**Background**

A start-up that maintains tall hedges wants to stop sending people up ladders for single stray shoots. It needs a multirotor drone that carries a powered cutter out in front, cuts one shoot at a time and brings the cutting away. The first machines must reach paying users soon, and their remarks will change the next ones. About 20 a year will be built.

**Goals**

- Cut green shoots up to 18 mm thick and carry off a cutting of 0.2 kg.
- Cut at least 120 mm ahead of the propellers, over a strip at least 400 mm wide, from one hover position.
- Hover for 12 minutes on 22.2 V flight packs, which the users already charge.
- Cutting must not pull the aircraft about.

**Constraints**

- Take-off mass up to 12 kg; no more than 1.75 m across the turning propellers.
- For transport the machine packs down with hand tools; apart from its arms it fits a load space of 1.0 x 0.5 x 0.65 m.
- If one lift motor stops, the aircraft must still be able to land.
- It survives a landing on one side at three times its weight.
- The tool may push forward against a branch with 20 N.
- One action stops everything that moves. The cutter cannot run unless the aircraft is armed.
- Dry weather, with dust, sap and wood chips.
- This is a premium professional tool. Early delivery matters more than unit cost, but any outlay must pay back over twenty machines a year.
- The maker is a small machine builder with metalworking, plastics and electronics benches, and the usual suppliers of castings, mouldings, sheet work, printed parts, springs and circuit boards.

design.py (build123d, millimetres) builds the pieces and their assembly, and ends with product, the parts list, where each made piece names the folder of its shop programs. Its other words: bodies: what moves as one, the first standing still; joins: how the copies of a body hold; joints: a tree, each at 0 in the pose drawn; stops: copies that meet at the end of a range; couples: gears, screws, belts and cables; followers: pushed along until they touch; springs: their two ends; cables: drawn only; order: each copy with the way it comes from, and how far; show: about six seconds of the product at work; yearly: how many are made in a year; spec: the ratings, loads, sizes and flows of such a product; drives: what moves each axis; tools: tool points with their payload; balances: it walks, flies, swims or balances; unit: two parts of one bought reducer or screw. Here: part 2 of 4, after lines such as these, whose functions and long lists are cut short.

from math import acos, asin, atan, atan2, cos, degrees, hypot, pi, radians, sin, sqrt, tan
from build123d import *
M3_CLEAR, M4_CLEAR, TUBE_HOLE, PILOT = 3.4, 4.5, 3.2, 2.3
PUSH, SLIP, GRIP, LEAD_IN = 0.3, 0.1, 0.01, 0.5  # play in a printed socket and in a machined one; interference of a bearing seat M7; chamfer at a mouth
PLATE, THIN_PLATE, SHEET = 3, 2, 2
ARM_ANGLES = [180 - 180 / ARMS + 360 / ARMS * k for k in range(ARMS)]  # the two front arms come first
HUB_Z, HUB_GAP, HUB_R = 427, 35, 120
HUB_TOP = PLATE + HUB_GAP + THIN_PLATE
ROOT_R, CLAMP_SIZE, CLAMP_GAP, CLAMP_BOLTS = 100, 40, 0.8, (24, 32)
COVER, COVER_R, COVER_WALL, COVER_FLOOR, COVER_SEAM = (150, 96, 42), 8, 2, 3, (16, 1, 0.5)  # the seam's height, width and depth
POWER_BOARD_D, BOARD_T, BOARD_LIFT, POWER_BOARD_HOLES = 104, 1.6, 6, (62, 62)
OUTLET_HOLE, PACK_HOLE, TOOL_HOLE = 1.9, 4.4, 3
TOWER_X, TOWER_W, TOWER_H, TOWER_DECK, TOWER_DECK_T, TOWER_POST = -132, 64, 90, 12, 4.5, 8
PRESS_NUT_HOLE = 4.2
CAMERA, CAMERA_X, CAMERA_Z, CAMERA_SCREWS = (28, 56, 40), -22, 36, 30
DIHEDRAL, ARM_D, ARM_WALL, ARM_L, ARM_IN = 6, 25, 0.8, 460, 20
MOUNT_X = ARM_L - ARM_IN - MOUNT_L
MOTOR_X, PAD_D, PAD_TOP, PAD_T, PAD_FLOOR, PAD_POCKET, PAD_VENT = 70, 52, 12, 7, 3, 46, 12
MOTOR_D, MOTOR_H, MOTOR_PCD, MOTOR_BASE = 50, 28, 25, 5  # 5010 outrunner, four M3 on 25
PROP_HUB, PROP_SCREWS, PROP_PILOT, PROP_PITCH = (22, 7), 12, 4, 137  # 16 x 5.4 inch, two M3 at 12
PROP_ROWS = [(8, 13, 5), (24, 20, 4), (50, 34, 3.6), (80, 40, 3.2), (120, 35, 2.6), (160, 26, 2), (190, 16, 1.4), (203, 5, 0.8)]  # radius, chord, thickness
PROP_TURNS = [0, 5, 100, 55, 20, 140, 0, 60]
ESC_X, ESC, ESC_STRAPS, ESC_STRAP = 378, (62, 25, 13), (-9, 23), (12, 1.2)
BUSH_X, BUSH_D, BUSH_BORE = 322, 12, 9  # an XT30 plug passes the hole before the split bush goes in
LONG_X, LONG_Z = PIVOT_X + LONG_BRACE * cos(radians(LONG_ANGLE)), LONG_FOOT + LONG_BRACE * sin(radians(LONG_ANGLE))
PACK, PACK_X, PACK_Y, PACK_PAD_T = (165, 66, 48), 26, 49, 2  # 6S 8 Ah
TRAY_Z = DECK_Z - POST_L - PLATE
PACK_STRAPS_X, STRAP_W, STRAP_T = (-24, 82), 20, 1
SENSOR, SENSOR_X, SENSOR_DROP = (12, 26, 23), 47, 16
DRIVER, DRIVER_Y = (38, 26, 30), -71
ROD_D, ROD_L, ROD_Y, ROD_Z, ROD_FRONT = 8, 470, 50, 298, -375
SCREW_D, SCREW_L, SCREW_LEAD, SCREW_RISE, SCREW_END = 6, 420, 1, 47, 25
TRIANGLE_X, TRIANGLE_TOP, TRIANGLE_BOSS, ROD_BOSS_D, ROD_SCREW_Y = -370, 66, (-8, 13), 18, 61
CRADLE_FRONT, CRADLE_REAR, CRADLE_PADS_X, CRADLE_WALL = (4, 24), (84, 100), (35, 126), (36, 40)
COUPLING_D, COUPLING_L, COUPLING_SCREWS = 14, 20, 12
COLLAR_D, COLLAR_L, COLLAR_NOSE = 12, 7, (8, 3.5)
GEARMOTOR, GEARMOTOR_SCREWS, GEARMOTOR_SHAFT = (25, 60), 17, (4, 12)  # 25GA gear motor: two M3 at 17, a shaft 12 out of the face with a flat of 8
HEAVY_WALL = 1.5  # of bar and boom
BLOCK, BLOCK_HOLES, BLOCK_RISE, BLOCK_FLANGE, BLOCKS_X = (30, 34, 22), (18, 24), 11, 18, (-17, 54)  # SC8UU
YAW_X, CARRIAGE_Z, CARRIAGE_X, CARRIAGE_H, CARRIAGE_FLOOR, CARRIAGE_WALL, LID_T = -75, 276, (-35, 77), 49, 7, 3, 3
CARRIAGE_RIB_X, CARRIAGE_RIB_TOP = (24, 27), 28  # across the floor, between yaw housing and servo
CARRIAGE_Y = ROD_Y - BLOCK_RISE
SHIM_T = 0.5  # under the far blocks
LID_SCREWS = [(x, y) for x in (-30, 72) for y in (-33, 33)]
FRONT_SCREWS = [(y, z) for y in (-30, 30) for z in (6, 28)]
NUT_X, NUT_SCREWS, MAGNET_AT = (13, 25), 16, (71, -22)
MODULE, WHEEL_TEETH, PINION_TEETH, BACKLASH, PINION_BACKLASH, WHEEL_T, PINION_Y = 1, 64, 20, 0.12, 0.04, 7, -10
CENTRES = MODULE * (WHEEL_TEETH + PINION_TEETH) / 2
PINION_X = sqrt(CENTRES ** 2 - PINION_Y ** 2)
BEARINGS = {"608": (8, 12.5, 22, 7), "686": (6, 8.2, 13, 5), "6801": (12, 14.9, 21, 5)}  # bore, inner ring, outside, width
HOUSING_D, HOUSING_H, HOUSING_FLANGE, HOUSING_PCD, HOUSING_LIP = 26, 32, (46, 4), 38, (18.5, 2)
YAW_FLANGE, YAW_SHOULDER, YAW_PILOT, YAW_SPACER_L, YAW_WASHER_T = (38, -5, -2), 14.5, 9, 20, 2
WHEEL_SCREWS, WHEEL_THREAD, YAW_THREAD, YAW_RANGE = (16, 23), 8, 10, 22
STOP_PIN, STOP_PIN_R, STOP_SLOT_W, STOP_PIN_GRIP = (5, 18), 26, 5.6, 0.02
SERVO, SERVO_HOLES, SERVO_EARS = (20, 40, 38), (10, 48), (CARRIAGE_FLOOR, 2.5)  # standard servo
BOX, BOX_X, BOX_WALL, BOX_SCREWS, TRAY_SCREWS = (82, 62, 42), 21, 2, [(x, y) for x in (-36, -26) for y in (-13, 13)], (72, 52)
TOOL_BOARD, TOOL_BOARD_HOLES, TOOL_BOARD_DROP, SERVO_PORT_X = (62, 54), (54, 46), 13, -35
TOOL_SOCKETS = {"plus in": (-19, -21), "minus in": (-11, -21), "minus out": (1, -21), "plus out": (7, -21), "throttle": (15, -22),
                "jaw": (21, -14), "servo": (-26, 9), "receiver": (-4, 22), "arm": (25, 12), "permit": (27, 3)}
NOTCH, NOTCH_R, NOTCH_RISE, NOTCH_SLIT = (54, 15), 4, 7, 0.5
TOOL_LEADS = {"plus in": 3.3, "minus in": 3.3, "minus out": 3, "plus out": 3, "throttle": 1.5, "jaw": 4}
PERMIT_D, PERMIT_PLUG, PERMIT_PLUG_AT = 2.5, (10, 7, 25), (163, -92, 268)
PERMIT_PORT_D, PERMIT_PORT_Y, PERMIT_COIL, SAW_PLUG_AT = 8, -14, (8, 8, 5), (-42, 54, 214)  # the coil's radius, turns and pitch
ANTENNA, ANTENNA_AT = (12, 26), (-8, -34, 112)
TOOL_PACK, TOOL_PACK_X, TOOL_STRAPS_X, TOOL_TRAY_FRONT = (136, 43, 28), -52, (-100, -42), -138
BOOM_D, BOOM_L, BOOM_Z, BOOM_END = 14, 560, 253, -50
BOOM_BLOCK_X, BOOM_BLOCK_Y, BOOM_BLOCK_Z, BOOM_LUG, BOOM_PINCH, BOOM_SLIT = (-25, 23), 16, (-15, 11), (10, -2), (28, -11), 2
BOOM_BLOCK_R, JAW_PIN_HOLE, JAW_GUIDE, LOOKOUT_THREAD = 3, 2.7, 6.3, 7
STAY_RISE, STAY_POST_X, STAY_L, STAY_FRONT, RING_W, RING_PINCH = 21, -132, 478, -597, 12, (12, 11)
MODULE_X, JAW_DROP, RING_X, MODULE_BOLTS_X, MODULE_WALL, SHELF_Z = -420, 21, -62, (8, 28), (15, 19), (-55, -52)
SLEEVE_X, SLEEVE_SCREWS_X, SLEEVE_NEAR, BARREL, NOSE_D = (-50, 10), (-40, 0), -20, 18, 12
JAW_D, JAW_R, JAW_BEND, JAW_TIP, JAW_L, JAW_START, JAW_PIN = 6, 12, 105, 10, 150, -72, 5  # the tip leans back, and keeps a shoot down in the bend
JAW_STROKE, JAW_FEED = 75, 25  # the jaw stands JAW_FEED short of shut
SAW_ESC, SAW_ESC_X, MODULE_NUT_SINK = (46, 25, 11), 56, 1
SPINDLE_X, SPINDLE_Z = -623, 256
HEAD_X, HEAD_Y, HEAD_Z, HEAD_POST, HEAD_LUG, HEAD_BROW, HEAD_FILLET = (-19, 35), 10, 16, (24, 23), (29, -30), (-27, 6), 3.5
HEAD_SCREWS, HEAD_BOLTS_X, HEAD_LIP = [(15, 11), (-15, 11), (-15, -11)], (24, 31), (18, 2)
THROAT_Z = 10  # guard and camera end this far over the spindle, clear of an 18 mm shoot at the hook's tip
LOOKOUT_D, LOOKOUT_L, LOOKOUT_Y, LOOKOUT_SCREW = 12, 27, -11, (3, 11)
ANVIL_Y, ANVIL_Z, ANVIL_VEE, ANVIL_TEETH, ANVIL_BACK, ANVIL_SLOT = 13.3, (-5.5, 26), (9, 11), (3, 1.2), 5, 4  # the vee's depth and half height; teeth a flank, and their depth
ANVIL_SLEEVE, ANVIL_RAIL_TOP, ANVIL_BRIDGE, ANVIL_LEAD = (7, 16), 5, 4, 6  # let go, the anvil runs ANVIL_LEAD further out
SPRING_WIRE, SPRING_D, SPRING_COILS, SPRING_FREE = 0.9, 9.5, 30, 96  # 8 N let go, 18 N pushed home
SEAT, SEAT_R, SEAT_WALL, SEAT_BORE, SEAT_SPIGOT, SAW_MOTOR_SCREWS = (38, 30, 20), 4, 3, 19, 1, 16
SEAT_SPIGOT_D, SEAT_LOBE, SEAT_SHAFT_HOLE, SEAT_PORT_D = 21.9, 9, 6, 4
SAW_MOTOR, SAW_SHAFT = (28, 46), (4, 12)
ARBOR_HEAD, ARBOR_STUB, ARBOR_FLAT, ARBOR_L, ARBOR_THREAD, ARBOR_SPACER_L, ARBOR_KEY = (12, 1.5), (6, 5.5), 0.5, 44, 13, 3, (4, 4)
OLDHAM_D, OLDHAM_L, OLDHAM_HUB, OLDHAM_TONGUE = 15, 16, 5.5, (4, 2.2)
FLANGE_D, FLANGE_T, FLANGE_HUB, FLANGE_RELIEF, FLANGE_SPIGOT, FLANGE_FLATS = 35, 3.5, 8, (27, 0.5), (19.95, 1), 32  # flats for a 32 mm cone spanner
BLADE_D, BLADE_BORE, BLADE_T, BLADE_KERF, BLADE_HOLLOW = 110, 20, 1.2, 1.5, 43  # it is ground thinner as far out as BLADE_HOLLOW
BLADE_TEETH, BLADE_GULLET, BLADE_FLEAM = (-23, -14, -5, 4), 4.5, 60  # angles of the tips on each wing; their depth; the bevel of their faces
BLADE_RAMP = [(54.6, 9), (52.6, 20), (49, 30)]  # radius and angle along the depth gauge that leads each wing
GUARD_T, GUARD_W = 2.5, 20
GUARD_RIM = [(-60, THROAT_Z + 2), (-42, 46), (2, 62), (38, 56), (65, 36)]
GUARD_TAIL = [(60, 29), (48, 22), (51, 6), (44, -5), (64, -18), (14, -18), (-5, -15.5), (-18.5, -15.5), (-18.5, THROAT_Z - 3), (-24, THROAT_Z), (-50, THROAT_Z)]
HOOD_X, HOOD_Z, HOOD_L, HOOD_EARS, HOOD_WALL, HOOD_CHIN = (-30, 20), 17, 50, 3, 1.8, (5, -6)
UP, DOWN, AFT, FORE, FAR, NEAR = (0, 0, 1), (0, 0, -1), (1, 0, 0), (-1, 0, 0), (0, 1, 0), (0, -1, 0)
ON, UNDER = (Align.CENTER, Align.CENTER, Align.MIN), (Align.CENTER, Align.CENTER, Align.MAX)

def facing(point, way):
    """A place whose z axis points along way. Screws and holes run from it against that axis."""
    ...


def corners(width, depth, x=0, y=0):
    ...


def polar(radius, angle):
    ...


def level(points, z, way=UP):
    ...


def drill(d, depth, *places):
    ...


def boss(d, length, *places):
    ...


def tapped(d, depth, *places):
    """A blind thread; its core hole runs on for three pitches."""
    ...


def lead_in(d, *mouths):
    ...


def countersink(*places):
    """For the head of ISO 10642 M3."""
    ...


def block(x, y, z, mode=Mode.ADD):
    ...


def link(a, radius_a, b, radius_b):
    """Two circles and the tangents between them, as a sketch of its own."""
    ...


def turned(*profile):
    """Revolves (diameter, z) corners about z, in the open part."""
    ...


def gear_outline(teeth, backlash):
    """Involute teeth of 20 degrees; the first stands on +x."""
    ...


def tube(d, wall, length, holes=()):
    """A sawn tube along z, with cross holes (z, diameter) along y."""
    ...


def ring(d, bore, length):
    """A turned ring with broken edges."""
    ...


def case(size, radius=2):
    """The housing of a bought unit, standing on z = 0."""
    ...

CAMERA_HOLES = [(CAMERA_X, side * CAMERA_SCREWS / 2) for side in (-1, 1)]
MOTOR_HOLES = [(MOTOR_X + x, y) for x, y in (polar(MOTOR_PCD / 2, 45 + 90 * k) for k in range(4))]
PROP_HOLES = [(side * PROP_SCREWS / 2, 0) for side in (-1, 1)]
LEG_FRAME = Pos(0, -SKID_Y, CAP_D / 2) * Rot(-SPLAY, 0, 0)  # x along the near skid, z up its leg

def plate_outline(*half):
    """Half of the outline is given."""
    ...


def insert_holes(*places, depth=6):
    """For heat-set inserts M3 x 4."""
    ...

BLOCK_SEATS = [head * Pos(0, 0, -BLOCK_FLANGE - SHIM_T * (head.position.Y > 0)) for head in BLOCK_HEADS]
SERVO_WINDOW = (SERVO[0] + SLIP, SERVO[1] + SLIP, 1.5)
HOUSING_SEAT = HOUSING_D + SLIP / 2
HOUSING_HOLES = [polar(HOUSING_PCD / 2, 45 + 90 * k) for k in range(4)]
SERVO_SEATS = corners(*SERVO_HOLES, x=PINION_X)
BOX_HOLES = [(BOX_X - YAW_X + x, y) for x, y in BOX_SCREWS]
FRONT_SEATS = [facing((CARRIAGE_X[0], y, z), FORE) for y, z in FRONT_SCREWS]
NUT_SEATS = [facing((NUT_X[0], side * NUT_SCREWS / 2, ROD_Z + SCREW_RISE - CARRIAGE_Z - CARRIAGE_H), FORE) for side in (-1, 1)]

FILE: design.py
def make_carriage():
    """Its origin lies on the yaw axis, under the floor. The seats of housing and servo set the gears' centres; the curved slot ends the boom's swing."""
    (front, rear), half, wall = CARRIAGE_X, CARRIAGE_Y, CARRIAGE_WALL
    swing = YAW_RANGE - degrees((STOP_SLOT_W - STOP_PIN[0]) / 2 / STOP_PIN_R)
    with BuildPart() as box:
        with BuildSketch():
            with Locations(((front + rear) / 2, 0)):
                RectangleRounded(rear - front, 2 * half, 2)
        extrude(amount=CARRIAGE_H)
        block((front + wall, rear - wall), (wall - half, half - wall), (CARRIAGE_FLOOR, CARRIAGE_H), Mode.SUBTRACT)
        block((front, front + wall), (-23, 23), (CARRIAGE_FLOOR + 4, CARRIAGE_H - 8), Mode.SUBTRACT)  # service window
        boss(9, 8, *BLOCK_SEATS)
        boss(8, 11, *FRONT_SEATS)
        boss(8, 12, *level(LID_SCREWS, CARRIAGE_H))
        block(CARRIAGE_RIB_X, (wall - half, half - wall), (CARRIAGE_FLOOR, CARRIAGE_RIB_TOP))  # takes the boom's moment to the side walls
        with BuildSketch():
            with Locations((PINION_X, 0)):
                RectangleRounded(*SERVO_WINDOW)
            SlotArc(CenterArc((0, 0), STOP_PIN_R, 180 - swing, 2 * swing, mode=Mode.PRIVATE), STOP_SLOT_W)
        extrude(amount=SERVO_EARS[0], mode=Mode.SUBTRACT)
        with Locations(*[(x, half, ROD_Z - CARRIAGE_Z) for x in BLOCKS_X]):  # seats of the shims
            Box(BLOCK[0] + 1, 2 * SHIM_T, BLOCK[1] + 1, mode=Mode.SUBTRACT)
        drill(HOUSING_SEAT, CARRIAGE_FLOOR, facing((0, 0, 0), DOWN))
        lead_in(HOUSING_SEAT, facing((0, 0, CARRIAGE_FLOOR), UP))
        drill(M3_CLEAR, CARRIAGE_FLOOR, *level(HOUSING_HOLES + BOX_HOLES, CARRIAGE_FLOOR))
        drill(8, CARRIAGE_FLOOR, facing((BOX_X - YAW_X + SERVO_PORT_X, 0, 0), DOWN))
        drill(PILOT, SERVO_EARS[0], *level(SERVO_SEATS, SERVO_EARS[0]))
        drill(PILOT, 9, *level(LID_SCREWS, CARRIAGE_H), *FRONT_SEATS)
        insert_holes(*BLOCK_SEATS, depth=8)
    return box.part


def make_block_shim():
    """Takes up the printed carriage's error: each is picked from 0.1 to 0.9 thick, in steps of 0.05, so that its block lies on the rods' 100 mm centres"""
    with BuildPart() as shim:
        with BuildSketch():
            RectangleRounded(BLOCK[0], BLOCK[1], 1)
        extrude(amount=SHIM_T)
        drill(M3_CLEAR, SHIM_T, *level(corners(*BLOCK_HOLES), SHIM_T))
    return shim.part


def make_carriage_lid():
    (front, rear), rise = CARRIAGE_X, ROD_Z + SCREW_RISE - CARRIAGE_Z - CARRIAGE_H
    with BuildPart() as lid:
        with BuildSketch():
            with Locations(((front + rear) / 2, 0)):
                RectangleRounded(rear - front, 2 * CARRIAGE_Y, 2)
        extrude(amount=LID_T)
        with BuildSketch(Plane.YZ.offset(NUT_X[0])):
            with Locations((0, (rise + 9) / 2)):
                RectangleRounded(25, rise + 9, 2)
        extrude(amount=NUT_X[1] - NUT_X[0])
        with BuildSketch(Plane.XZ):
            Polygon((NUT_X[1], 1), (NUT_X[1] + 24, 1), (NUT_X[1], rise - 6), align=None)
        extrude(amount=2, both=True)
        boss(10, 6, *level([MAGNET_AT], LID_T + 5))
        drill(6.1, 3, *level([MAGNET_AT], LID_T + 5))
        drill(9.5, 14, facing((NUT_X[0], 0, rise), FORE))
        insert_holes(*NUT_SEATS, depth=7)
        drill(M3_CLEAR, LID_T, *level(LID_SCREWS, LID_T))
    return lid.part


def make_front_plate():
    height = CARRIAGE_H + LID_T
    with BuildPart() as plate:
        with BuildSketch():
            with Locations((0, height / 2)):
                RectangleRounded(2 * CARRIAGE_Y, height, 2)
        extrude(amount=SHEET)
        drill(M3_CLEAR, SHEET, *level(FRONT_SCREWS, SHEET))
    return plate.part


def make_yaw_housing():
    (flange, thick), (lip, lip_t), seat = HOUSING_FLANGE, HOUSING_LIP, BEARINGS["6801"][2] - GRIP
    with BuildPart() as housing:
        turned((lip, 0), (HOUSING_D, 0), (HOUSING_D, CARRIAGE_FLOOR), (flange, CARRIAGE_FLOOR), (flange, CARRIAGE_FLOOR + thick),
               (HOUSING_D, CARRIAGE_FLOOR + thick), (HOUSING_D, HOUSING_H), (seat + 0.6, HOUSING_H), (seat, HOUSING_H - 0.3), (seat, lip_t), (lip, lip_t))
        drill(3, thick, *level(HOUSING_HOLES, CARRIAGE_FLOOR + thick))
    return housing.part


YAW_SHAFT_TOP = HOUSING_H - 0.3  # short of the upper bearing's face, so that the washer clamps the inner rings


def make_yaw_shaft():
    (flange, low, high), d = YAW_FLANGE, BEARINGS["6801"][0]
    with BuildPart() as shaft:
        turned((0, low - YAW_PILOT), (d - 1, low - YAW_PILOT), (d, low - YAW_PILOT + 0.5), (d, low), (flange, low), (flange, high), (YAW_SHOULDER, high),
               (YAW_SHOULDER, HOUSING_LIP[1]), (d, HOUSING_LIP[1]), (d, YAW_SHAFT_TOP - 0.5), (d - 1, YAW_SHAFT_TOP), (0, YAW_SHAFT_TOP))
        tapped(4, YAW_THREAD, facing((0, 0, YAW_SHAFT_TOP), UP))
        drill(M3_CLEAR, high - low, *level(corners(*WHEEL_SCREWS), high))
        countersink(*level(corners(*WHEEL_SCREWS), high))
    return shaft.part


def make_yaw_spacer():
    return ring(YAW_SHOULDER, BEARINGS["6801"][0] + SLIP, YAW_SPACER_L)


def make_yaw_washer():
    return ring(YAW_SHOULDER, M4_CLEAR, YAW_WASHER_T)


STOP_PIN_HOLE = facing((-STOP_PIN_R, 0, WHEEL_T), UP)


def make_yaw_wheel():
    with BuildPart() as wheel:
        extrude(gear_outline(WHEEL_TEETH, BACKLASH), amount=WHEEL_T, dir=UP)
        drill(BEARINGS["6801"][0] + SLIP, WHEEL_T, facing((0, 0, WHEEL_T), UP))
        drill(M3_CLEAR, WHEEL_T, *level(corners(*WHEEL_SCREWS), WHEEL_T))
        drill(STOP_PIN[0] - STOP_PIN_GRIP, WHEEL_T, STOP_PIN_HOLE)
    return wheel.part


BOX_SWITCH = Location(Plane((BOX[0] / 2, 0, 8 - BOX[2]), x_dir=FAR, z_dir=AFT))
BOX_PORT = facing((-6, -BOX[1] / 2, 13 - BOX[2]), NEAR)
PERMIT_PORT = facing((BOX[0] / 2, PERMIT_PORT_Y, 10 - BOX[2]), AFT)


def make_control_box():
    """Its origin lies in its top face; the tool tray closes it from below."""
    length, width, height = BOX
    with BuildPart() as box:
        with BuildSketch():
            RectangleRounded(length, width, 4)
        extrude(amount=-height)
        block((BOX_WALL - length / 2, length / 2 - BOX_WALL), (BOX_WALL - width / 2, width / 2 - BOX_WALL), (-height, -BOX_WALL), Mode.SUBTRACT)
        boss(9, height, *level(corners(*TRAY_SCREWS), 0))
        boss(9, 8, *level(BOX_SCREWS, 0))
        block((BOX_SCREWS[-1][0] - 1.5, BOX_SCREWS[-1][0] + 1.5), (1 - width / 2, width / 2 - 1), (-8, 0))  # rib from the rear inserts to the walls
        boss(6.4, TOOL_BOARD_DROP, *level(corners(*TOOL_BOARD_HOLES), 0))
        insert_holes(*level(BOX_SCREWS, 0), depth=8)
        drill(PILOT, 10, *level(corners(*TRAY_SCREWS), -height, DOWN), *level(corners(*TOOL_BOARD_HOLES), -TOOL_BOARD_DROP, DOWN))
        drill(8, BOX_WALL, facing((SERVO_PORT_X, 0, 0), UP))
        drill(7.2, BOX_WALL, BOX_SWITCH)
        drill(7, BOX_WALL, BOX_PORT)
        drill(PERMIT_PORT_D, BOX_WALL, PERMIT_PORT)
        with BuildSketch(Plane.XZ.offset(-width / 2)):  # notch for the leads
            with Locations((0, -height)):
                RectangleRounded(NOTCH[0], 2 * NOTCH[1], NOTCH_R)
        extrude(amount=BOX_WALL, mode=Mode.SUBTRACT)
    return box.part


def make_box_grommet():
    """Closes the notch against chips, and grips each lead. It is slit like a comb, and slides up over leads that already have their plugs"""
    with BuildPart() as grommet:
        with BuildSketch() as outline:
            Rectangle(*NOTCH, align=(Align.CENTER, Align.MIN))
            fillet(outline.vertices().group_by(Axis.Y)[-1], NOTCH_R)
            for name, d in TOOL_LEADS.items():
                with Locations((TOOL_SOCKETS[name][0], NOTCH_RISE)):
                    Circle(d / 2, mode=Mode.SUBTRACT)
                    Rectangle(NOTCH_SLIT, NOTCH[1], align=(Align.CENTER, Align.MIN), mode=Mode.SUBTRACT)
        extrude(amount=BOX_WALL)
    return grommet.part


def make_tool_board():
    with BuildPart() as board:
        with BuildSketch():
            RectangleRounded(*TOOL_BOARD, 2)
        extrude(amount=BOARD_T)
        drill(TUBE_HOLE, BOARD_T, *level(corners(*TOOL_BOARD_HOLES), BOARD_T))
        drill(TOOL_HOLE, BOARD_T, *level([TOOL_SOCKETS[name] for name in ("plus in", "minus in", "plus out", "minus out")], BOARD_T))
    return board.part


def make_tool_tray():
    """Its origin lies under the control box's centre."""
    x, y, tongue, front = BOX[0] / 2, BOX[1] / 2, TOOL_PACK[1] / 2, TOOL_TRAY_FRONT - BOX_X
    with BuildPart() as tray:
        with BuildSketch():
            add(plate_outline((x, y), (-x, y), (-x - 9, tongue), (front, tongue)))
        extrude(amount=PLATE)
        drill(M3_CLEAR, PLATE, *level(corners(*TRAY_SCREWS), PLATE))
    return tray.part


# ---------------------------------------------------------------- boom and jaw module
BOOM_FRONT = BOOM_END - BOOM_L
BOOM_HOLES_X = [SPINDLE_X + x for x in HEAD_BOLTS_X] + [MODULE_X + x for x in MODULE_BOLTS_X]
BOOM_PINCH_SEATS = [facing((side * BOOM_PINCH[0] / 2, -BOOM_LUG[0], BOOM_PINCH[1]), NEAR) for side in (-1, 1)]
BOOM_PILOT_DEPTH = YAW_PILOT - WHEEL_T + 0.5
SLEEVE_SEATS = [facing((x, MODULE_WALL[0], -JAW_DROP), FAR) for x in SLEEVE_SCREWS_X]
SLEEVE_SET = facing((-10, SLEEVE_NEAR, -JAW_DROP), NEAR)


def make_boom():
    return tube(BOOM_D, HEAVY_WALL, BOOM_L, [(x - BOOM_FRONT, TUBE_HOLE) for x in BOOM_HOLES_X])


def make_boom_block():
    """Its origin is where the boom crosses the yaw axis."""
    (low, high), (lug, step) = BOOM_BLOCK_Z, BOOM_LUG
    with BuildPart() as clamp:
        with BuildSketch(Plane.XY.offset(low)):
            with Locations((sum(BOOM_BLOCK_X) / 2, 0)):
                RectangleRounded(BOOM_BLOCK_X[1] - BOOM_BLOCK_X[0], 2 * BOOM_BLOCK_Y, BOOM_BLOCK_R)
        extrude(amount=high - low)
        for side in (-1, 1):
            block(BOOM_BLOCK_X, (side * lug, side * BOOM_BLOCK_Y), (low, step), Mode.SUBTRACT)
        drill(BOOM_D, 60, facing((30, 0, 0), AFT))
        lead_in(BOOM_D, facing((BOOM_BLOCK_X[0], 0, 0), FORE))
        block(BOOM_BLOCK_X, (-BOOM_SLIT / 2, BOOM_SLIT / 2), (low, 0), Mode.SUBTRACT)
        drill(BEARINGS["6801"][0] + SLIP, BOOM_PILOT_DEPTH, facing((0, 0, high), UP))
        lead_in(BEARINGS["6801"][0] + SLIP, facing((0, 0, high), UP))
        tapped(3, WHEEL_THREAD, *level(corners(*WHEEL_SCREWS), high))
        drill(M3_CLEAR, lug, *BOOM_PINCH_SEATS)
        drill(3, 2 * lug, *BOOM_PINCH_SEATS)
    return clamp.part


def boom_ring(eye, bore):
    """A slit collar on the boom with an eye under it."""
    z, across = RING_PINCH
    with BuildPart() as collar:
        with BuildSketch(Plane.YZ):
            add(link((0, 0), BOOM_D / 2 + 3, (0, -JAW_DROP), eye / 2))
            with Locations((0, z - 2)):
                RectangleRounded(across, 12, 2)
            with Locations((0, z)):
                Rectangle(1.4, 2 * z, mode=Mode.SUBTRACT)
            Circle(BOOM_D / 2, mode=Mode.SUBTRACT)
            with Locations((0, -JAW_DROP)):
                Circle(bore / 2, mode=Mode.SUBTRACT)
        extrude(amount=RING_W / 2, both=True)
        drill(M3_CLEAR, across, facing((0, -across / 2, z), NEAR))
    return collar.part


def make_module_collar():
    return boom_ring(NOSE_D + 6, NOSE_D + PUSH)


def make_stay_post():
    return boom_ring(9, M3_CLEAR)


def make_module_frame():
    """A saddle on the boom's far side, a wall, and a shelf for the saw's controller."""
    (inner, outer), (low, high) = MODULE_WALL, SHELF_Z
    with BuildPart() as frame:
        with BuildSketch(Plane.XZ.offset(-inner)):
            Polygon((SLEEVE_X[0], low), (55, low), (55, -8), (SLEEVE_X[0], -8), align=None)
            with Locations((-46, -48)):
                Circle(18)
            with Locations((-18, -41)):
                SlotOverall(40, 10, mode=Mode.SUBTRACT)
        extrude(amount=inner - outer)
        block((2, 34), (2, outer), (-8, 19))
        with BuildSketch(Plane.XZ.offset(-inner)):
            Polygon((SLEEVE_X[0], -8), (34, -8), (34, 23), (-36, 23), (SLEEVE_X[0], 10), align=None)
        extrude(amount=inner - outer)
        block((SLEEVE_X[0], 82), (-13, outer), (low, high))
        block((SAW_ESC_X + SAW_ESC[0] / 2 + 1, 82), (-13, outer), (low - 14, high))
        drill(BOOM_D, 60, facing((50, 0, 0), AFT))
        drill(12, 10, facing((86, 0, low - SAW_ESC[2] / 2 - 1), AFT))
        drill(M3_CLEAR, outer, *[facing((x, outer, 0), FAR) for x in MODULE_BOLTS_X])
        drill(8.5, MODULE_NUT_SINK, *[facing((x, outer, 0), FAR) for x in MODULE_BOLTS_X])
        drill(M3_CLEAR, outer - inner, *[seat * Pos(0, 0, outer - inner) for seat in SLEEVE_SEATS])
    return frame.part


def make_actuator_sleeve():
    half = BARREL / 2 + PUSH / 2
    with BuildPart() as sleeve:
        block(SLEEVE_X, (SLEEVE_NEAR, MODULE_WALL[0]), (-JAW_DROP - 13, -JAW_DROP + 12))
        fillet(sleeve.edges().filter_by(Axis.Y), 2.5)
        block(SLEEVE_X, (-half, half), (-JAW_DROP - half, -JAW_DROP + half), Mode.SUBTRACT)
        block((SLEEVE_X[0], -19), (SLEEVE_NEAR, 0), (-JAW_DROP - 1.5, -JAW_DROP + 1.5), Mode.SUBTRACT)
        block((-21, -19), (SLEEVE_NEAR, SLEEVE_NEAR + 2), (-JAW_DROP - 13, -JAW_DROP + 12), Mode.SUBTRACT)
        insert_holes(*SLEEVE_SEATS)
        insert_holes(SLEEVE_SET, depth=-SLEEVE_NEAR)
    return sleeve.part


def hook_point(radius, along=0):
    """On the jaw's tip: at a radius from the centre of the bend, and so far beyond its end."""
    (x, z), (dx, dz) = polar(radius, -90 - JAW_BEND), polar(along, 180 - JAW_BEND)
    return x + dx - JAW_L, z + dz + JAW_R


def make_jaw():
    """It starts in the actuator's socket and runs along -x."""
    with BuildPart() as jaw:
        with BuildLine(Plane.XZ):
            Line((0, 0), (-JAW_L, 0))
            RadiusArc((-JAW_L, 0), hook_point(JAW_R), JAW_R)
            Line(hook_point(JAW_R), hook_point(JAW_R, JAW_TIP))
        with BuildSketch(Plane.YZ):
            Circle(JAW_D / 2)
        sweep()
        drill(JAW_PIN_HOLE, JAW_D, facing((-JAW_PIN, -JAW_D / 2, 0), NEAR))
    return jaw.part


# ---------------------------------------------------------------- saw head
BOOM_DROP = BOOM_Z - SPINDLE_Z
HEAD_SOCKET = facing((HEAD_X[1], 0, BOOM_DROP), AFT)
HEAD_SOCKET_DEPTH = SPINDLE_X + HEAD_X[1] - BOOM_FRONT
HEAD_GUIDE = facing((HEAD_X[1], 0, BOOM_DROP - JAW_DROP), AFT)
HEAD_STAY = facing((HEAD_X[1], 0, BOOM_DROP + STAY_RISE), AFT)
HEAD_LOOKOUT = facing((HEAD_BROW[0], *LOOKOUT_SCREW), FORE)
SAW_MOTOR_HOLES = [(side * SAW_MOTOR_SCREWS / 2, 0) for side in (-1, 1)]
SEAT_PORT = facing((0, -SEAT[1] / 2, SEAT_SPIGOT - ARBOR_HEAD[1] - OLDHAM_L + OLDHAM_HUB / 2), NEAR)
JAW_X = MODULE_X + JAW_START - JAW_FEED
ANVIL_X = JAW_X + hook_point(JAW_R - JAW_D / 2, JAW_TIP)[0] - SPINDLE_X  # from the spindle; the hook's tip holds it there
ANVIL_RANGE = [ANVIL_X + ANVIL_BACK - HEAD_X[0], ANVIL_LEAD]
SPRING_L = HEAD_LUG[0] - ANVIL_X - ANVIL_SLEEVE[1]


def near_face(points, y):
    return [facing((x, y, z), NEAR) for x, z in points]


def head_outline():
    (front, rear), (post_x, post_z), (lug_x, lug_z), (brow_x, brow_z) = HEAD_X, HEAD_POST, HEAD_LUG, HEAD_BROW
    hollows = [Vector(lug_x, -HEAD_Z), Vector(post_x, HEAD_Z), Vector(front, brow_z)]
    with BuildSketch(mode=Mode.PRIVATE) as outline:
        Polygon((front, -HEAD_Z), (lug_x, -HEAD_Z), (lug_x, lug_z), (rear, lug_z), (rear, post_z), (post_x, post_z), (post_x, HEAD_Z),
                (brow_x, HEAD_Z), (brow_x, brow_z), (front, brow_z), align=None)
        fillet([corner for corner in outline.vertices() if Vector(corner) in hollows], HEAD_FILLET)
    return outline.sketch


def make_head_block():
    """Its origin is the spindle's axis, 3 mm above the boom's."""
    (lip, lip_t), seat = HEAD_LIP, BEARINGS["608"][2] - GRIP
    with BuildPart() as head:
        extrude(Plane.XZ * head_outline(), amount=HEAD_Y, both=True)
        drill(seat, 2 * HEAD_Y - lip_t, *near_face([(0, 0)], -HEAD_Y))
        drill(lip, 2 * HEAD_Y, *near_face([(0, 0)], -HEAD_Y))
        drill(3, 2 * HEAD_Y, *near_face(HEAD_SCREWS + [(x, BOOM_DROP) for x in HEAD_BOLTS_X], -HEAD_Y))
        drill(M3_CLEAR, HEAD_Y, *near_face([(x, BOOM_DROP) for x in HEAD_BOLTS_X], -HEAD_Y))
        drill(BOOM_D + SLIP, HEAD_SOCKET_DEPTH, HEAD_SOCKET)
        lead_in(BOOM_D + SLIP, HEAD_SOCKET)
        lead_in(seat, *near_face([(0, 0)], -HEAD_Y))
        drill(JAW_GUIDE, HEAD_X[1] - HEAD_LUG[0], HEAD_GUIDE)
        drill(3, HEAD_X[1] - HEAD_POST[0] + HEAD_FILLET, HEAD_STAY)
        tapped(3, LOOKOUT_THREAD, HEAD_LOOKOUT)
    return head.part


def make_anvil():
    """The jaw's counterpart: two toothed vees that straddle the hook. It rides on the jaw's rod, and its rails pass the head's lug and close behind it.
    Its spring grips a shoot before the teeth touch it; after the cut it lands on the head, and the actuator clamps the cutting. Its origin is on the rod, under the vee's root."""
    (low, high), (depth, half), (teeth, notch), (start, end) = ANVIL_Z, ANVIL_VEE, ANVIL_TEETH, ANVIL_SLEEVE
    top, bridge, inside = JAW_DROP - BOOM_DROP - HEAD_Z - PUSH, HEAD_X[1] + ANVIL_LEAD - ANVIL_X, HEAD_Y + PUSH
    vee = [(notch * (k % 2) - depth * abs(k) / (2 * teeth), JAW_R + half * k / (2 * teeth)) for k in range(2 * teeth, -2 * teeth - 1, -1)]
    with BuildPart() as anvil:
        with BuildSketch(Plane.XZ):
            Polygon(*vee, (-depth, -1), (-2, low), (bridge + ANVIL_BRIDGE, low), (bridge + ANVIL_BRIDGE, ANVIL_RAIL_TOP), (end, ANVIL_RAIL_TOP), (end, top),
                    (ANVIL_BACK, top), (ANVIL_BACK, high), (2 - depth, high), align=None)
        extrude(amount=ANVIL_Y, both=True)
        block((-depth, 0), (-ANVIL_SLOT, ANVIL_SLOT), (low, high), Mode.SUBTRACT)
        block((0, start), (-ANVIL_SLOT, ANVIL_SLOT), (low, top), Mode.SUBTRACT)
        block((end, bridge), (-inside, inside), (low, top), Mode.SUBTRACT)
        drill(JAW_GUIDE, bridge + ANVIL_BRIDGE, facing((0, 0, 0), FORE))
        lead_in(JAW_GUIDE, facing((start, 0, 0), FORE), facing((bridge, 0, 0), FORE))
    return anvil.part


def make_anvil_spring():
    """It lies round the jaw's rod, between the anvil and the head's lug"""
    return tube(SPRING_D, SPRING_WIRE, SPRING_L)


def make_motor_seat():
    """Its origin lies in the face that meets the head block; the spigot holds the near bearing's outer ring."""
    length, width, height = SEAT
    with BuildPart() as seat:
        with BuildSketch():
            RectangleRounded(length, width, SEAT_R)
        extrude(amount=-height)
        Cylinder(SEAT_SPIGOT_D / 2, SEAT_SPIGOT, align=ON)
        floor = SEAT_WALL - height
        drill(SEAT_BORE, SEAT_SPIGOT - floor, facing((0, 0, SEAT_SPIGOT), UP))
        drill(SEAT_LOBE, SEAT_SPIGOT - floor, *level(SAW_MOTOR_HOLES, SEAT_SPIGOT))
        drill(SEAT_SHAFT_HOLE, SEAT_WALL, facing((0, 0, floor), UP))
        drill(M3_CLEAR, SEAT_WALL, *level(SAW_MOTOR_HOLES, floor))
        countersink(*level(SAW_MOTOR_HOLES, floor))
        drill(M3_CLEAR, height, *level([(x, -z) for x, z in HEAD_SCREWS], 0))
        drill(SEAT_PORT_D, width / 2, SEAT_PORT)
    return seat.part


def make_arbor():
    """Its origin is the shoulder that meets the near bearing. A key in its end holds it against the drag of the locking nut."""
    (head, head_l), (stub, stub_l), (key, key_depth), d = ARBOR_HEAD, ARBOR_STUB, ARBOR_KEY, BEARINGS["608"][0]
    end = -head_l - stub_l
    with BuildPart() as arbor:
        turned((0, end), (stub - 0.6, end), (stub, end + 0.3), (stub, -head_l), (head, -head_l), (head, 0), (d, 0), (d, ARBOR_L - 0.8), (d - 1.6, ARBOR_L), (0, ARBOR_L))
        block((-stub, ARBOR_FLAT - stub / 2), (-stub, stub), (end, -head_l - 0.5), Mode.SUBTRACT)
        drill(key, key_depth + 1.5, facing((0, 0, ARBOR_L), UP))
        with BuildSketch(Plane.XY.offset(ARBOR_L)):
            RegularPolygon(key / 2, 6, major_radius=False)
        extrude(amount=-key_depth, mode=Mode.SUBTRACT)
    return arbor.part


def make_arbor_spacer():
    return ring(ARBOR_HEAD[0], BEARINGS["608"][0] + SLIP, ARBOR_SPACER_L)


def make_inner_flange():
    """Its origin lies in the face that bears on the blade; the spigot centres the blade's 20 mm bore, and a spanner holds the flats while the blade is changed."""
    bore, hub, (spigot, rise) = BEARINGS["608"][0], ARBOR_HEAD[0], FLANGE_SPIGOT
    with BuildPart() as flange:
        turned((bore, -FLANGE_T - FLANGE_HUB), (hub, -FLANGE_T - FLANGE_HUB), (hub, -FLANGE_T), (FLANGE_D, -FLANGE_T), (FLANGE_D, 0),
               (spigot, 0), (spigot, rise), (bore, rise))
        for side in (-1, 1):
            block((-FLANGE_D, FLANGE_D), (side * FLANGE_FLATS / 2, side * FLANGE_D), (-FLANGE_T, 0), Mode.SUBTRACT)
    return flange.part


def make_outer_flange():
    bore, (relief, depth) = BEARINGS["608"][0] + SLIP, FLANGE_RELIEF
    with BuildPart() as flange:
        turned((bore, depth), (relief, depth), (relief, 0), (FLANGE_D, 0), (FLANGE_D, FLANGE_T), (bore, FLANGE_T))
    return flange.part


def blade_outline():
    """Two wings, at rest along the boom, so that nothing hangs under the head. The teeth lead anticlockwise about z."""
    tip, root = BLADE_D / 2, BLADE_D / 2 - BLADE_GULLET
    tooth = [(root, -6), (tip - 1.2, -3.5), (tip, 0), (root, 0)]  # radius, and degrees from the tip
    teeth = [(r, at + off) for at in BLADE_TEETH for r, off in tooth][1:] + [(root, BLADE_RAMP[0][1] - 1.5), BLADE_RAMP[0]]
    with BuildSketch(mode=Mode.PRIVATE) as outline:
        with BuildLine():
            for turn in (0, 180):
                Polyline(*[polar(r, at + turn) for r, at in teeth])
                ramp = [polar(r, at + turn) for r, at in BLADE_RAMP]
                ThreePointArc(*ramp)
                Line(ramp[-1], polar(teeth[0][0], teeth[0][1] + turn + 180))
        make_face()
        fillet([corner for corner in outline.vertices() if abs(Vector(corner).length - root) < 0.01], 0.8)
    return outline.sketch


BLADE_FACES = [(at + turn, (-1) ** k) for turn in (0, 180) for k, at in enumerate(BLADE_TEETH)]  # each tooth's angle, and the side of its bevel
BLADE_FACE_R = (BLADE_D / 2 - BLADE_GULLET + 1, BLADE_D / 2 + 1)


def make_saw_blade():
    """The jaw feeds it 0.1 mm a wing; the ramp ahead of the teeth pushes back what springs further in. The teeth are bevelled left and right in turn."""
    back, relief = BLADE_KERF / tan(radians(BLADE_FLEAM)), (BLADE_KERF - BLADE_T) / 2
    with BuildPart() as blade:
        extrude(blade_outline(), amount=BLADE_KERF, dir=UP)
        drill(BLADE_BORE, BLADE_KERF, facing((0, 0, 0), DOWN))
        for z in (0, BLADE_KERF - relief):
            block((-BLADE_HOLLOW, BLADE_HOLLOW), (-BLADE_D, BLADE_D), (z, z + relief), Mode.SUBTRACT)
        for at, side in BLADE_FACES:
            with BuildSketch(Plane(Rot(0, 0, at) * Pos(BLADE_FACE_R[0], 0, BLADE_KERF / 2) * Location(Plane.YZ))):
                Polygon((back, -1.5 * side * BLADE_KERF), (back, side * BLADE_KERF / 2), (-back, side * BLADE_KERF / 2), align=None)
            extrude(amount=BLADE_FACE_R[1] - BLADE_FACE_R[0], dir=(*polar(1, at), 0), mode=Mode.SUBTRACT)
    return blade.part

def make_guard():
    """It lies as seen from the near side, its plate on z = 0 and its rim toward -z."""
    with BuildPart() as guard:
        with BuildSketch():
            with BuildLine():
                Spline(*GUARD_RIM)
                Polyline(GUARD_RIM[-1], *GUARD_TAIL, GUARD_RIM[0])
            make_face()
        extrude(amount=-GUARD_T)
        inner = [(x - x * GUARD_T / hypot(x, y), y - y * GUARD_T / hypot(x, y)) for x, y in GUARD_RIM]
        with BuildSketch(Plane.XY.offset(-GUARD_T)):
            with BuildLine():
                Spline(*GUARD_RIM)
                Line(GUARD_RIM[-1], inner[-1])
                Spline(*inner)
                Line(inner[0], GUARD_RIM[0])
            make_face()
        extrude(amount=GUARD_T - GUARD_W)
        drill(ARBOR_HEAD[0] + 2, GUARD_T, facing((0, 0, 0), UP))
        drill(M3_CLEAR, GUARD_T, *level(HEAD_SCREWS, 0))
        drill(4, 1.2, *level([(x, BOOM_DROP) for x in HEAD_BOLTS_X], 0))  # room for the cross bolts' tips
    return guard.part


def hood_outline(inset):
    """Its lower front is round, and leaves room for a slanting shoot."""
    (front, rear), half, (high, low) = HOOD_X, HOOD_Z - inset, HOOD_CHIN
    with BuildSketch(mode=Mode.PRIVATE) as outline:
        Circle(half)
        Polygon((0, -half), (rear - inset, -half), (rear - inset, half), (front + inset, half), (front + inset, high + inset), (0, low + inset), align=None)
        fillet([corner for corner in outline.vertices() if abs(corner.X) > HOOD_Z], 3 - inset)
    return outline.sketch


def make_motor_hood():
    """It lies as seen from the near side, and stands on the motor seat."""
    rear, wall = HOOD_X[1], HOOD_WALL
    with BuildPart() as hood:
        extrude(hood_outline(0), amount=HOOD_L, dir=UP)
        fillet(hood.edges().group_by(Axis.Z)[-1], 1.5)
        extrude(Plane.XY.offset(HOOD_EARS) * hood_outline(wall), amount=HOOD_L - wall - HOOD_EARS, dir=UP, mode=Mode.SUBTRACT)
        drill(SAW_MOTOR[0] + 1.6, HOOD_EARS, facing((0, 0, HOOD_EARS), UP))
        drill(M3_CLEAR, HOOD_EARS, *level(HEAD_SCREWS[:2], HOOD_EARS))
        drill(6.2, wall, *level(HEAD_SCREWS[:2], HOOD_L))
        drill(9, 4, *level(HEAD_SCREWS[2:], 4))  # room for the seat's screw
        block((0, rear), (-7, 4), (0, 10), Mode.SUBTRACT)  # way for the motor's leads
        with BuildSketch(Plane.XY.offset(HOOD_L)):  # air outlet
            with Locations((0, -9)):
                SlotOverall(19, 6)
        extrude(amount=-wall, mode=Mode.SUBTRACT)
        with BuildSketch(Plane.XZ.offset(HOOD_Z)):  # air inlets on the underside
            with Locations((8, HOOD_L / 2)), GridLocations(0, 9, 1, 4):
                SlotOverall(15, 5)
        extrude(amount=-wall, mode=Mode.SUBTRACT)
    return hood.part


# ---------------------------------------------------------------- bought units
def make_motor_base():
    with BuildPart() as base:
        turned((9, 0), (43, 0), (45, 1), (45, MOTOR_BASE), (16, MOTOR_BASE), (16, 20), (4.06, 20), (4.06, 1.5), (9, 1.5))
        drill(3, MOTOR_BASE, *level([(x - MOTOR_X, y) for x, y in MOTOR_HOLES], MOTOR_BASE))
        with PolarLocations(15, 4):
            Cylinder(3.5, MOTOR_BASE, align=ON, mode=Mode.SUBTRACT)
    return base.part


def make_motor_stator():
    with BuildPart() as stator:
        with BuildSketch(Plane.XY.offset(8)):
            Circle(13)
            with PolarLocations(17, 24):
                Rectangle(9, 3)
            Circle(8, mode=Mode.SUBTRACT)
        extrude(amount=11)
    return stator.part


def make_motor_bell():
    with BuildPart() as bell:
        turned((0, 0.3), (7, 0.3), (7, 1.3), (4, 1.3), (4, 20.5), (44, 20.5), (44, 7), (MOTOR_D, 7), (MOTOR_D, 21), (MOTOR_D - 4, 24),
               (PROP_HUB[0], 25), (PROP_HUB[0], MOTOR_H), (PROP_PILOT, MOTOR_H), (PROP_PILOT, MOTOR_H + 5), (0, MOTOR_H + 5))
        with BuildSketch(Plane.XY.offset(20)):
            with PolarLocations(0, 6):
                SlotArc(CenterArc((0, 0), 17, -8, 16, mode=Mode.PRIVATE), 8)
        extrude(amount=6, mode=Mode.SUBTRACT)
        drill(3, 7, *level(PROP_HOLES, MOTOR_H))
    return bell.part


def propeller(hand):
    """hand is 1 if it turns anticlockwise, seen from above."""
    d, height = PROP_HUB
    with BuildPart() as prop:
        for radius, chord, thickness in PROP_ROWS:
            twist = min(degrees(atan(PROP_PITCH / (2 * pi * radius))), (radius - PROP_ROWS[0][0]) * 0.8)
            nose, tail, aft = (hand * chord / 2, 0), (-hand * chord / 2, 0), (-hand, 0)
            with BuildSketch(Plane(Pos(radius, 0, height / 2 - 0.5) * Rot(hand * twist, 0, 0) * Location(Plane.YZ))):
                with BuildLine():
                    for crest in ((hand * chord / 6, 0.65 * thickness), (hand * chord / 6, -0.35 * thickness)):
                        Bezier(nose, (nose[0], crest[1]), crest)
                        TangentArc(crest, tail, tangent=aft)
                make_face()
        blade = loft(mode=Mode.PRIVATE)
        with PolarLocations(0, 2):
            add(blade)
        Cylinder(d / 2, height, align=ON)
        drill(TUBE_HOLE, height, *level(PROP_HOLES, height))
        drill(PROP_PILOT + 0.05, height, facing((0, 0, height), UP))
    return prop.part


def strap_section(grow):
    with BuildSketch(mode=Mode.PRIVATE) as section:
        add(link((0, 0), ARM_D / 2 + grow, (0, -ARM_D / 2 + 5), 8 + grow))
    return Plane.YZ * section.sketch


def make_arm_strap():
    with BuildPart() as strap:
        extrude(strap_section(ESC_STRAP[1]), amount=ESC_STRAP[0] / 2, both=True)
        extrude(strap_section(0), amount=ESC_STRAP[0], both=True, mode=Mode.SUBTRACT)
    return strap.part


def make_speed_controller():
    with BuildPart() as esc:
        with Locations((0, 0, -ARM_D / 2 - ESC[2] / 2)):
            Box(*ESC)
        fillet(esc.edges(), 2.5)
        with Locations(*[(x, 0, 0) for x in ESC_STRAPS]):
            add(make_arm_strap(), mode=Mode.SUBTRACT)
    return esc.part


def make_cable_bush():
    with BuildPart() as bush:
        turned((BUSH_BORE, -1), (BUSH_D + 3, -1), (BUSH_D + 3, 0), (BUSH_D, 0), (BUSH_D, PLATE), (BUSH_D + 1.4, PLATE), (BUSH_D, PLATE + 1.3), (BUSH_BORE, PLATE + 1.3))
    return bush.part


def make_cord_grip():
    d = PERMIT_PORT_D
    with BuildPart() as grip:
        turned((PERMIT_D, 4), (d - 2, 4), (d + 2, 1.5), (d + 2, 0), (d, 0), (d, -BOX_WALL), (d + 1, -BOX_WALL), (d - 1, -BOX_WALL - 2), (PERMIT_D, -BOX_WALL - 2))
    return grip.part


def make_tube_plug():
    """Closes the arm's end against water and chips"""
    d = ARM_D - 2 * ARM_WALL - PUSH
    with BuildPart() as plug:
        turned((0, 0), (d, 0), (d, -13), (d - 2, -14), (d - 3, -14), (d - 3, -1.5), (0, -1.5))
    return plug.part


def pack_strap(width, height):
    with BuildPart() as strap:
        with BuildSketch(Plane.YZ):
            RectangleRounded(width + 2 * STRAP_T, height + 2 * STRAP_T, STRAP_T)
            Rectangle(width, height, mode=Mode.SUBTRACT)
        extrude(amount=STRAP_W / 2, both=True)
    return strap.part


def make_cable_tie():
    with BuildPart() as tie:
        with BuildSketch(Plane.YZ):
            add(link((0, 0), BOOM_D / 2 + 0.8, (0, -9), 6.8))
            add(link((0, 0), BOOM_D / 2, (0, -9), 6), mode=Mode.SUBTRACT)
        extrude(amount=1.3, both=True)
    return tie.part


def make_antenna():
    d, length = ANTENNA
    with BuildPart() as antenna:
        boss(d, length, Location())
        fillet(antenna.edges().filter_by(GeomType.CIRCLE), 2.5)
    return antenna.part


def make_current_sensor():
    with BuildPart() as sensor:
        add(case(SENSOR))
        block((-SENSOR[0], SENSOR[0]), (-10.5, 10.5), (SENSOR_DROP - 4.5, SENSOR_DROP + 4.5), Mode.SUBTRACT)
    return sensor.part


def make_slide_driver():
    with BuildPart() as driver:
        add(case(DRIVER))
        block((-STRAP_W / 2 - 1, STRAP_W / 2 + 1), (-DRIVER[1], DRIVER[1]), (0, 1.5), Mode.SUBTRACT)
    return driver.part


def make_camera():
    with BuildPart() as camera:
        add(case(CAMERA, 4))
        boss(20, 6, facing((-CAMERA[0] / 2 - 5, 12, CAMERA[2] - 14), FORE))
        drill(15, 1, facing((-CAMERA[0] / 2 - 5, 12, CAMERA[2] - 14), FORE))
        drill(3, 7, *level([(0, y) for _, y in CAMERA_HOLES], 0, DOWN))
    return camera.part


def make_head_camera():
    """A bullet camera on its foot, in the head block's frame."""
    front, (y, z), axis = HEAD_BROW[0], LOOKOUT_SCREW, (LOOKOUT_Y, THROAT_Z + LOOKOUT_D / 2 + 1)
    lens = facing((front - 3 - LOOKOUT_L, *axis), FORE)
    with BuildPart() as camera:
        with BuildSketch(Plane.YZ.offset(front)):
            add(link((y, z), 4, axis, LOOKOUT_D / 2 + 0.5))
        extrude(amount=-3)
        boss(LOOKOUT_D, LOOKOUT_L, lens)
        chamfer(camera.edges().group_by(Axis.X)[0], 1.5)
        drill(7, 1.5, lens)
        drill(M3_CLEAR, 3, facing((front, y, z), AFT))
    return camera.part


def make_linear_block():
    """SC8UU, on its base; the rod runs along x."""
    length, width, height = BLOCK
    with BuildPart() as bearing:
        with BuildSketch(Plane.YZ):
            half = [(width / 2, 0), (width / 2, BLOCK_FLANGE), (8, BLOCK_FLANGE), (6, height)]
            Polygon(*half, *[(-y, z) for y, z in half[::-1]], align=None)
        extrude(amount=length / 2, both=True)
        drill(ROD_D + 0.06, length, facing((length / 2, 0, BLOCK_RISE), AFT))
        drill(15, 0.8, facing((length / 2, 0, BLOCK_RISE), AFT), facing((-length / 2, 0, BLOCK_RISE), FORE))
        drill(M3_CLEAR, BLOCK_FLANGE, *level(corners(*BLOCK_HOLES), BLOCK_FLANGE))
    return bearing.part


def make_lead_screw():
    with BuildPart() as screw:
        add(ring(SCREW_D, 0, SCREW_L))
    return screw.part


def make_lead_nut():
    with BuildPart() as nut:
        with BuildSketch():
            SlotOverall(NUT_SCREWS + 8, 12)
        extrude(amount=3)
        boss(9, 10, Location())
        drill(SCREW_D + 0.1, 13, facing((0, 0, 3), UP))
        drill(M3_CLEAR, 3, *level([(-NUT_SCREWS / 2, 0), (NUT_SCREWS / 2, 0)], 3))
    return nut.part


def make_slide_motor():
    d, length = GEARMOTOR
    with BuildPart() as motor:
        turned((4.06, 2.5), (7, 2.5), (7, 0), (d, 0), (d, -19), (d - 0.8, -19), (d - 0.8, 10 - length), (d, 10 - length), (d, -length), (0, -length), (0, -6), (4.06, -6))
        drill(3, 6, *level([(0, -GEARMOTOR_SCREWS / 2), (0, GEARMOTOR_SCREWS / 2)], 0))
    return motor.part


def make_slide_motor_shaft():
    d, length = GEARMOTOR_SHAFT
    with BuildPart() as shaft:
        boss(d, length + 6, facing((0, 0, length), UP))
        block((1.5, d), (-d, d), (length - 8, length), Mode.SUBTRACT)
    return shaft.part


def make_servo():
    """Upside down in the carriage's frame, with its origin over the middle of its window."""
    (width, length, height), (ear_z, ear_t) = SERVO, SERVO_EARS
    with BuildPart() as servo:
        block((-width / 2, width / 2), (-length / 2, length / 2), (-1, height - 1))
        fillet(servo.edges().filter_by(Axis.Z), 1.5)
        block((-9, 9), (-27.5, 27.5), (ear_z, ear_z + ear_t))
        boss(13, 2, facing((0, PINION_Y, -2.8), DOWN))
        drill(6.06, 6, facing((0, PINION_Y, -2.8), DOWN))
        drill(4, ear_t, *level(corners(*SERVO_HOLES), ear_z + ear_t))
    return servo.part


def make_servo_spline():
    with BuildPart() as spline:
        boss(6, 11.2, facing((0, 0, -8), DOWN))
        drill(3, 6, facing((0, 0, -8), DOWN))
    return spline.part


def make_pinion():
    with BuildPart() as pinion:
        extrude(Plane.XY.offset(-12) * gear_outline(PINION_TEETH, PINION_BACKLASH), amount=8, dir=UP)
        boss(10, 2, facing((0, 0, -3.2), UP))
        drill(6, 4.8, facing((0, 0, -3.2), UP))
        drill(TUBE_HOLE, 4, facing((0, 0, -12), DOWN))
    return pinion.part


def make_actuator():
    """Its origin lies on its axis, level with the module's."""
    nose = RING_X - RING_W / 2
    with BuildPart() as actuator:
        block((SLEEVE_X[1], 55), (-12, 12), (-21, 10))
        fillet(actuator.edges(), 2)
        with BuildSketch(Plane.YZ.offset(SLEEVE_X[1] + 2)):
            RectangleRounded(BARREL, BARREL, 2)
        extrude(amount=nose + RING_W - SLEEVE_X[1] - 2)
        boss(NOSE_D, RING_W, facing((nose, 0, 0), FORE))
        drill(8.06, JAW_STROKE + 30, facing((nose, 0, 0), FORE))
    return actuator.part


def make_actuator_ram():
    with BuildPart() as ram:
        boss(8, JAW_STROKE + 34, facing((JAW_START, 0, 0), FORE))
        boss(11, 14, facing((JAW_START - 10, 0, 0), FORE))
        drill(JAW_D + 0.1, 10, facing((JAW_START - 10, 0, 0), FORE))
        block((JAW_START - 10, JAW_START), (-6, -4.5), (-6, 6), Mode.SUBTRACT)
        drill(2.7, 6, facing((JAW_START - JAW_PIN, -6, 0), NEAR))
        drill(2.5, 6, facing((JAW_START - JAW_PIN, 6, 0), FAR))
    return ram.part


def make_saw_motor():
    """The base and the wound stator; the shaft leaves through the base, along +z."""
    d, length = SAW_MOTOR
    with BuildPart() as motor:
        turned((4.06, 0), (d, 0), (d, -7), (22, -7), (22, 4 - length), (4.06, 4 - length))
        drill(3, 6, *level(SAW_MOTOR_HOLES, 0))
    return motor.part


def make_saw_motor_bell():
    (d, length), (shaft, reach) = SAW_MOTOR, SAW_SHAFT
    with BuildPart() as bell:
        turned((0, reach), (shaft, reach), (shaft, 3.7 - length), (23, 3.7 - length), (23, -7.5), (d, -7.5), (d, 2 - length), (d - 4, -length), (0, -length))
        block((-shaft, shaft), (-shaft, -1.5), (4, reach), Mode.SUBTRACT)
    return bell.part


def oldham_hub(bore):
    """Its tongue stands up along y; the set screw comes in from -y."""
    width, height = OLDHAM_TONGUE
    with BuildPart() as hub:
        Cylinder(OLDHAM_D / 2, OLDHAM_HUB + height, align=ON)
        for side in (-1, 1):
            block((side * width / 2, side * OLDHAM_D), (-OLDHAM_D, OLDHAM_D), (OLDHAM_HUB, OLDHAM_L), Mode.SUBTRACT)
        drill(bore, OLDHAM_L, facing((0, 0, 0), DOWN))
        drill(3, OLDHAM_D / 2, facing((0, -OLDHAM_D / 2, OLDHAM_HUB / 2), NEAR))
    return hub.part


def make_oldham_disc():
    """It slides on the two hubs' crossed tongues, so that the motor's bearings and the arbor's may be 0.5 out of line."""
    (width, height), thick = OLDHAM_TONGUE, OLDHAM_L - 2 * OLDHAM_HUB
    with BuildPart() as disc:
        Cylinder(OLDHAM_D / 2, thick)
        drill(SAW_SHAFT[0] + 2, thick, facing((0, 0, thick / 2), UP))
        block((-width / 2, width / 2), (-OLDHAM_D, OLDHAM_D), (-thick, height - thick / 2), Mode.SUBTRACT)
        block((-OLDHAM_D, OLDHAM_D), (-width / 2, width / 2), (thick / 2 - height, thick), Mode.SUBTRACT)
    return disc.part


def make_button():
    with BuildPart() as button:
        turned((0, -14), (9.5, -14), (9.5, -COVER_WALL), (7, -COVER_WALL), (7, 3), (4, 3), (4, 6), (0, 6))
        block((-3, 3), (-0.3, 0.3), (-19.1, -14))
    return button.part


def make_toggle():
    with BuildPart() as toggle:
        turned((0, -3), (7, -3), (7, 5), (2.7, 5), (3.2, 13.5), (2, 14.7), (0, 14.7))
        block((-6.5, 6.5), (-4, 4), (-13, -BOX_WALL))
        block((-5, 5), (-0.4, 0.4), (-18.1, -13))
    return toggle.part


def make_panel_nut():
    with BuildPart() as nut:
        with BuildSketch():
            RegularPolygon(5, 6, major_radius=False)
            Circle(3.5, mode=Mode.SUBTRACT)
        extrude(amount=2)
    return nut.part


def bearing_ring(number, outer):
    bore, inner, outside, width = BEARINGS[number]
    with BuildPart() as race:
        if outer:
            turned((inner + 0.55, 0), (outside - 0.6, 0), (outside, 0.3), (outside, width - 0.3), (outside - 0.6, width), (inner + 0.55, width))
        else:
            turned((bore + 0.6, 0), (inner, 0), (inner, width), (bore + 0.6, width), (bore, width - 0.3), (bore, 0.3))
    return race.part


def standard(name):
    """A screw, nut, insert, stud, pin or magnet by its standard's name."""
    kind, size = name.split()
    d, length = ([float(v) for v in size.lstrip("M").split("x")] + [0])[:2]
    with BuildPart() as part:
        shank = [(0, -length), (0.8 * d, -length), (d, 0.12 * d - length)]
        if kind == "ISO4762":
            head = {2.5: 4.5, 3: 5.5, 4: 7}[d]
            turned(*shank, (d, 0), (head, 0), (head, 0.9 * d), (0.9 * head, d), (0, d))
        elif kind == "ISO7380":
            turned(*shank, (d, 0), (1.9 * d, 0), (1.9 * d, 0.1 * d), (1.5 * d, 0.38 * d), (0.9 * d, 0.55 * d), (0, 0.55 * d))
        elif kind == "ISO10642":
            turned(*shank, (d, -0.62 * d), (2.24 * d, 0), (0, 0))
        elif kind == "TAPPING":
            turned((0, -length), (0.6, -length), (d, 0.8 * d - length), (d, 0), (5.5, 0), (5.5, 1.4), (3.6, 2.4), (0, 2.4))
        elif kind in ("ISO4026", "ROD"):
            turned(*shank, (d, 0), (0, 0))
        elif kind == "INSERT":
            turned((d, -length), (d + 1, -length), (d + 1, 0), (d, 0))
        elif kind == "CLINCH":
            turned((d, -0.9), (PRESS_NUT_HOLE, -0.9), (PRESS_NUT_HOLE, 0), (6.3, 0), (6.3, 1.5), (d, 1.5))
        elif kind in ("MAGNET", "ISO8734"):
            add(ring(d, 0, length))
        else:
            flats, height, collar = {3: (5.5, 2.4, 4), 4: (7, 3.2, 5), 8: (13, 6.8, 9.2)}[d]
            with BuildSketch():
                RegularPolygon(flats / 2, 6, major_radius=False)
            extrude(amount=height)
            if kind == "ISO10511":
                Cylinder(0.47 * flats, collar, align=ON)
            Hole(d / 2)
        top = {"ISO4762": d, "ISO7380": 0.55 * d, "ISO10642": 0, "ISO4026": 0}.get(kind)
        if top is not None:
            with BuildSketch(Plane.XY.offset(top)):
                RegularPolygon({"ISO4762": 0.4, "ISO4026": 0.25}.get(kind, 0.33) * d, 6, major_radius=False)
            extrude(amount=-0.42 * d, mode=Mode.SUBTRACT)
    return part.part


# ---------------------------------------------------------------- where everything sits
def within(frames, *places):
    return [frame * place for frame in frames for place in places]


def lifted(places, by):
    return [place * Pos(0, 0, by) for place in places]


def nuts_for(bolts, grip):
    return [bolt * Pos(0, 0, -grip) * FLIP for bolt in bolts]


FLIP, ALONG_X = Rot(180, 0, 0), Rot(0, 90, 0)
HUB, UPPER = Pos(0, 0, HUB_Z), Pos(0, 0, HUB_Z + HUB_TOP)
ROOTS = [Rot(0, 0, a) * Pos(ROOT_R, 0, HUB_Z + PLATE + HUB_GAP / 2) for a in ARM_ANGLES]
ARM_FRAMES = within(ROOTS, Rot(0, -DIHEDRAL, 0))
MOUNTS = within(ARM_FRAMES, Pos(MOUNT_X, 0, 0))
MOTORS = within(MOUNTS, Pos(MOTOR_X, 0, PAD_TOP))
ROTORS = [motor * Rot(0, 0, turn - a) for motor, turn, a in zip(MOTORS, PROP_TURNS, ARM_ANGLES)]
POWER_BOARD = HUB * Pos(0, 0, PLATE + BOARD_LIFT)
TOWER = UPPER * Pos(TOWER_X, 0, 0)
SIDES = [Location(), Rot(0, 0, 180)]
LEGS = within(SIDES, LEG_FRAME)
COLLARS = [leg * Pos(0, 0, LONG_Z) * side for leg, side in zip(LEGS, SIDES)]
PACK_SEATS = [Pos(PACK_X, side * PACK_Y, TRAY_Z + PLATE) for side in (-1, 1)]
CRADLE, TRIANGLE = Pos(0, 0, ROD_Z), Pos(TRIANGLE_X, 0, ROD_Z)
SCREW_Z = ROD_Z + SCREW_RISE
SLIDE_MOTOR = Location(Plane((CRADLE_WALL[1], 0, SCREW_Z), x_dir=UP, z_dir=FORE))
COUPLING = SLIDE_MOTOR * Pos(0, 0, CRADLE_WALL[1] - SCREW_END - COUPLING_L / 2)
SCREW_BEARING = facing((TRIANGLE_X - 4, 0, SCREW_Z), AFT)
COLLAR_REACH = COLLAR_L + COLLAR_NOSE[1]
SCREW_COLLARS = [Location(Plane((TRIANGLE_X - 4 + BEARINGS["686"][3] + COLLAR_REACH, 0, SCREW_Z), x_dir=NEAR, z_dir=FORE)),
                 Location(Plane((TRIANGLE_X - 4 - COLLAR_REACH, 0, SCREW_Z), x_dir=NEAR, z_dir=AFT))]
CARRIAGE = Pos(YAW_X, 0, CARRIAGE_Z)
LID = CARRIAGE * Pos(0, 0, CARRIAGE_H)
PINION = CARRIAGE * Pos(PINION_X, PINION_Y, 0)
PINION_TURN = 180 + 180 / PINION_TEETH + degrees(asin(PINION_Y / CENTRES)) * (1 + WHEEL_TEETH / PINION_TEETH)
YAW_BEARINGS = within([CARRIAGE], Pos(0, 0, HOUSING_LIP[1]), Pos(0, 0, HOUSING_H - BEARINGS["6801"][3]))
CONTROL_BOX = Pos(BOX_X, 0, CARRIAGE_Z)
TOOL_BOARD_AT = CONTROL_BOX * Pos(0, 0, -TOOL_BOARD_DROP) * FLIP
TOOL_TRAY_Z = CARRIAGE_Z - BOX[2] - PLATE
BOOM_BLOCK, MODULE_AT, HEAD = Pos(YAW_X, 0, BOOM_Z), Pos(MODULE_X, 0, BOOM_Z), Pos(SPINDLE_X, 0, SPINDLE_Z)
ACTUATOR = MODULE_AT * Pos(0, 0, -JAW_DROP)
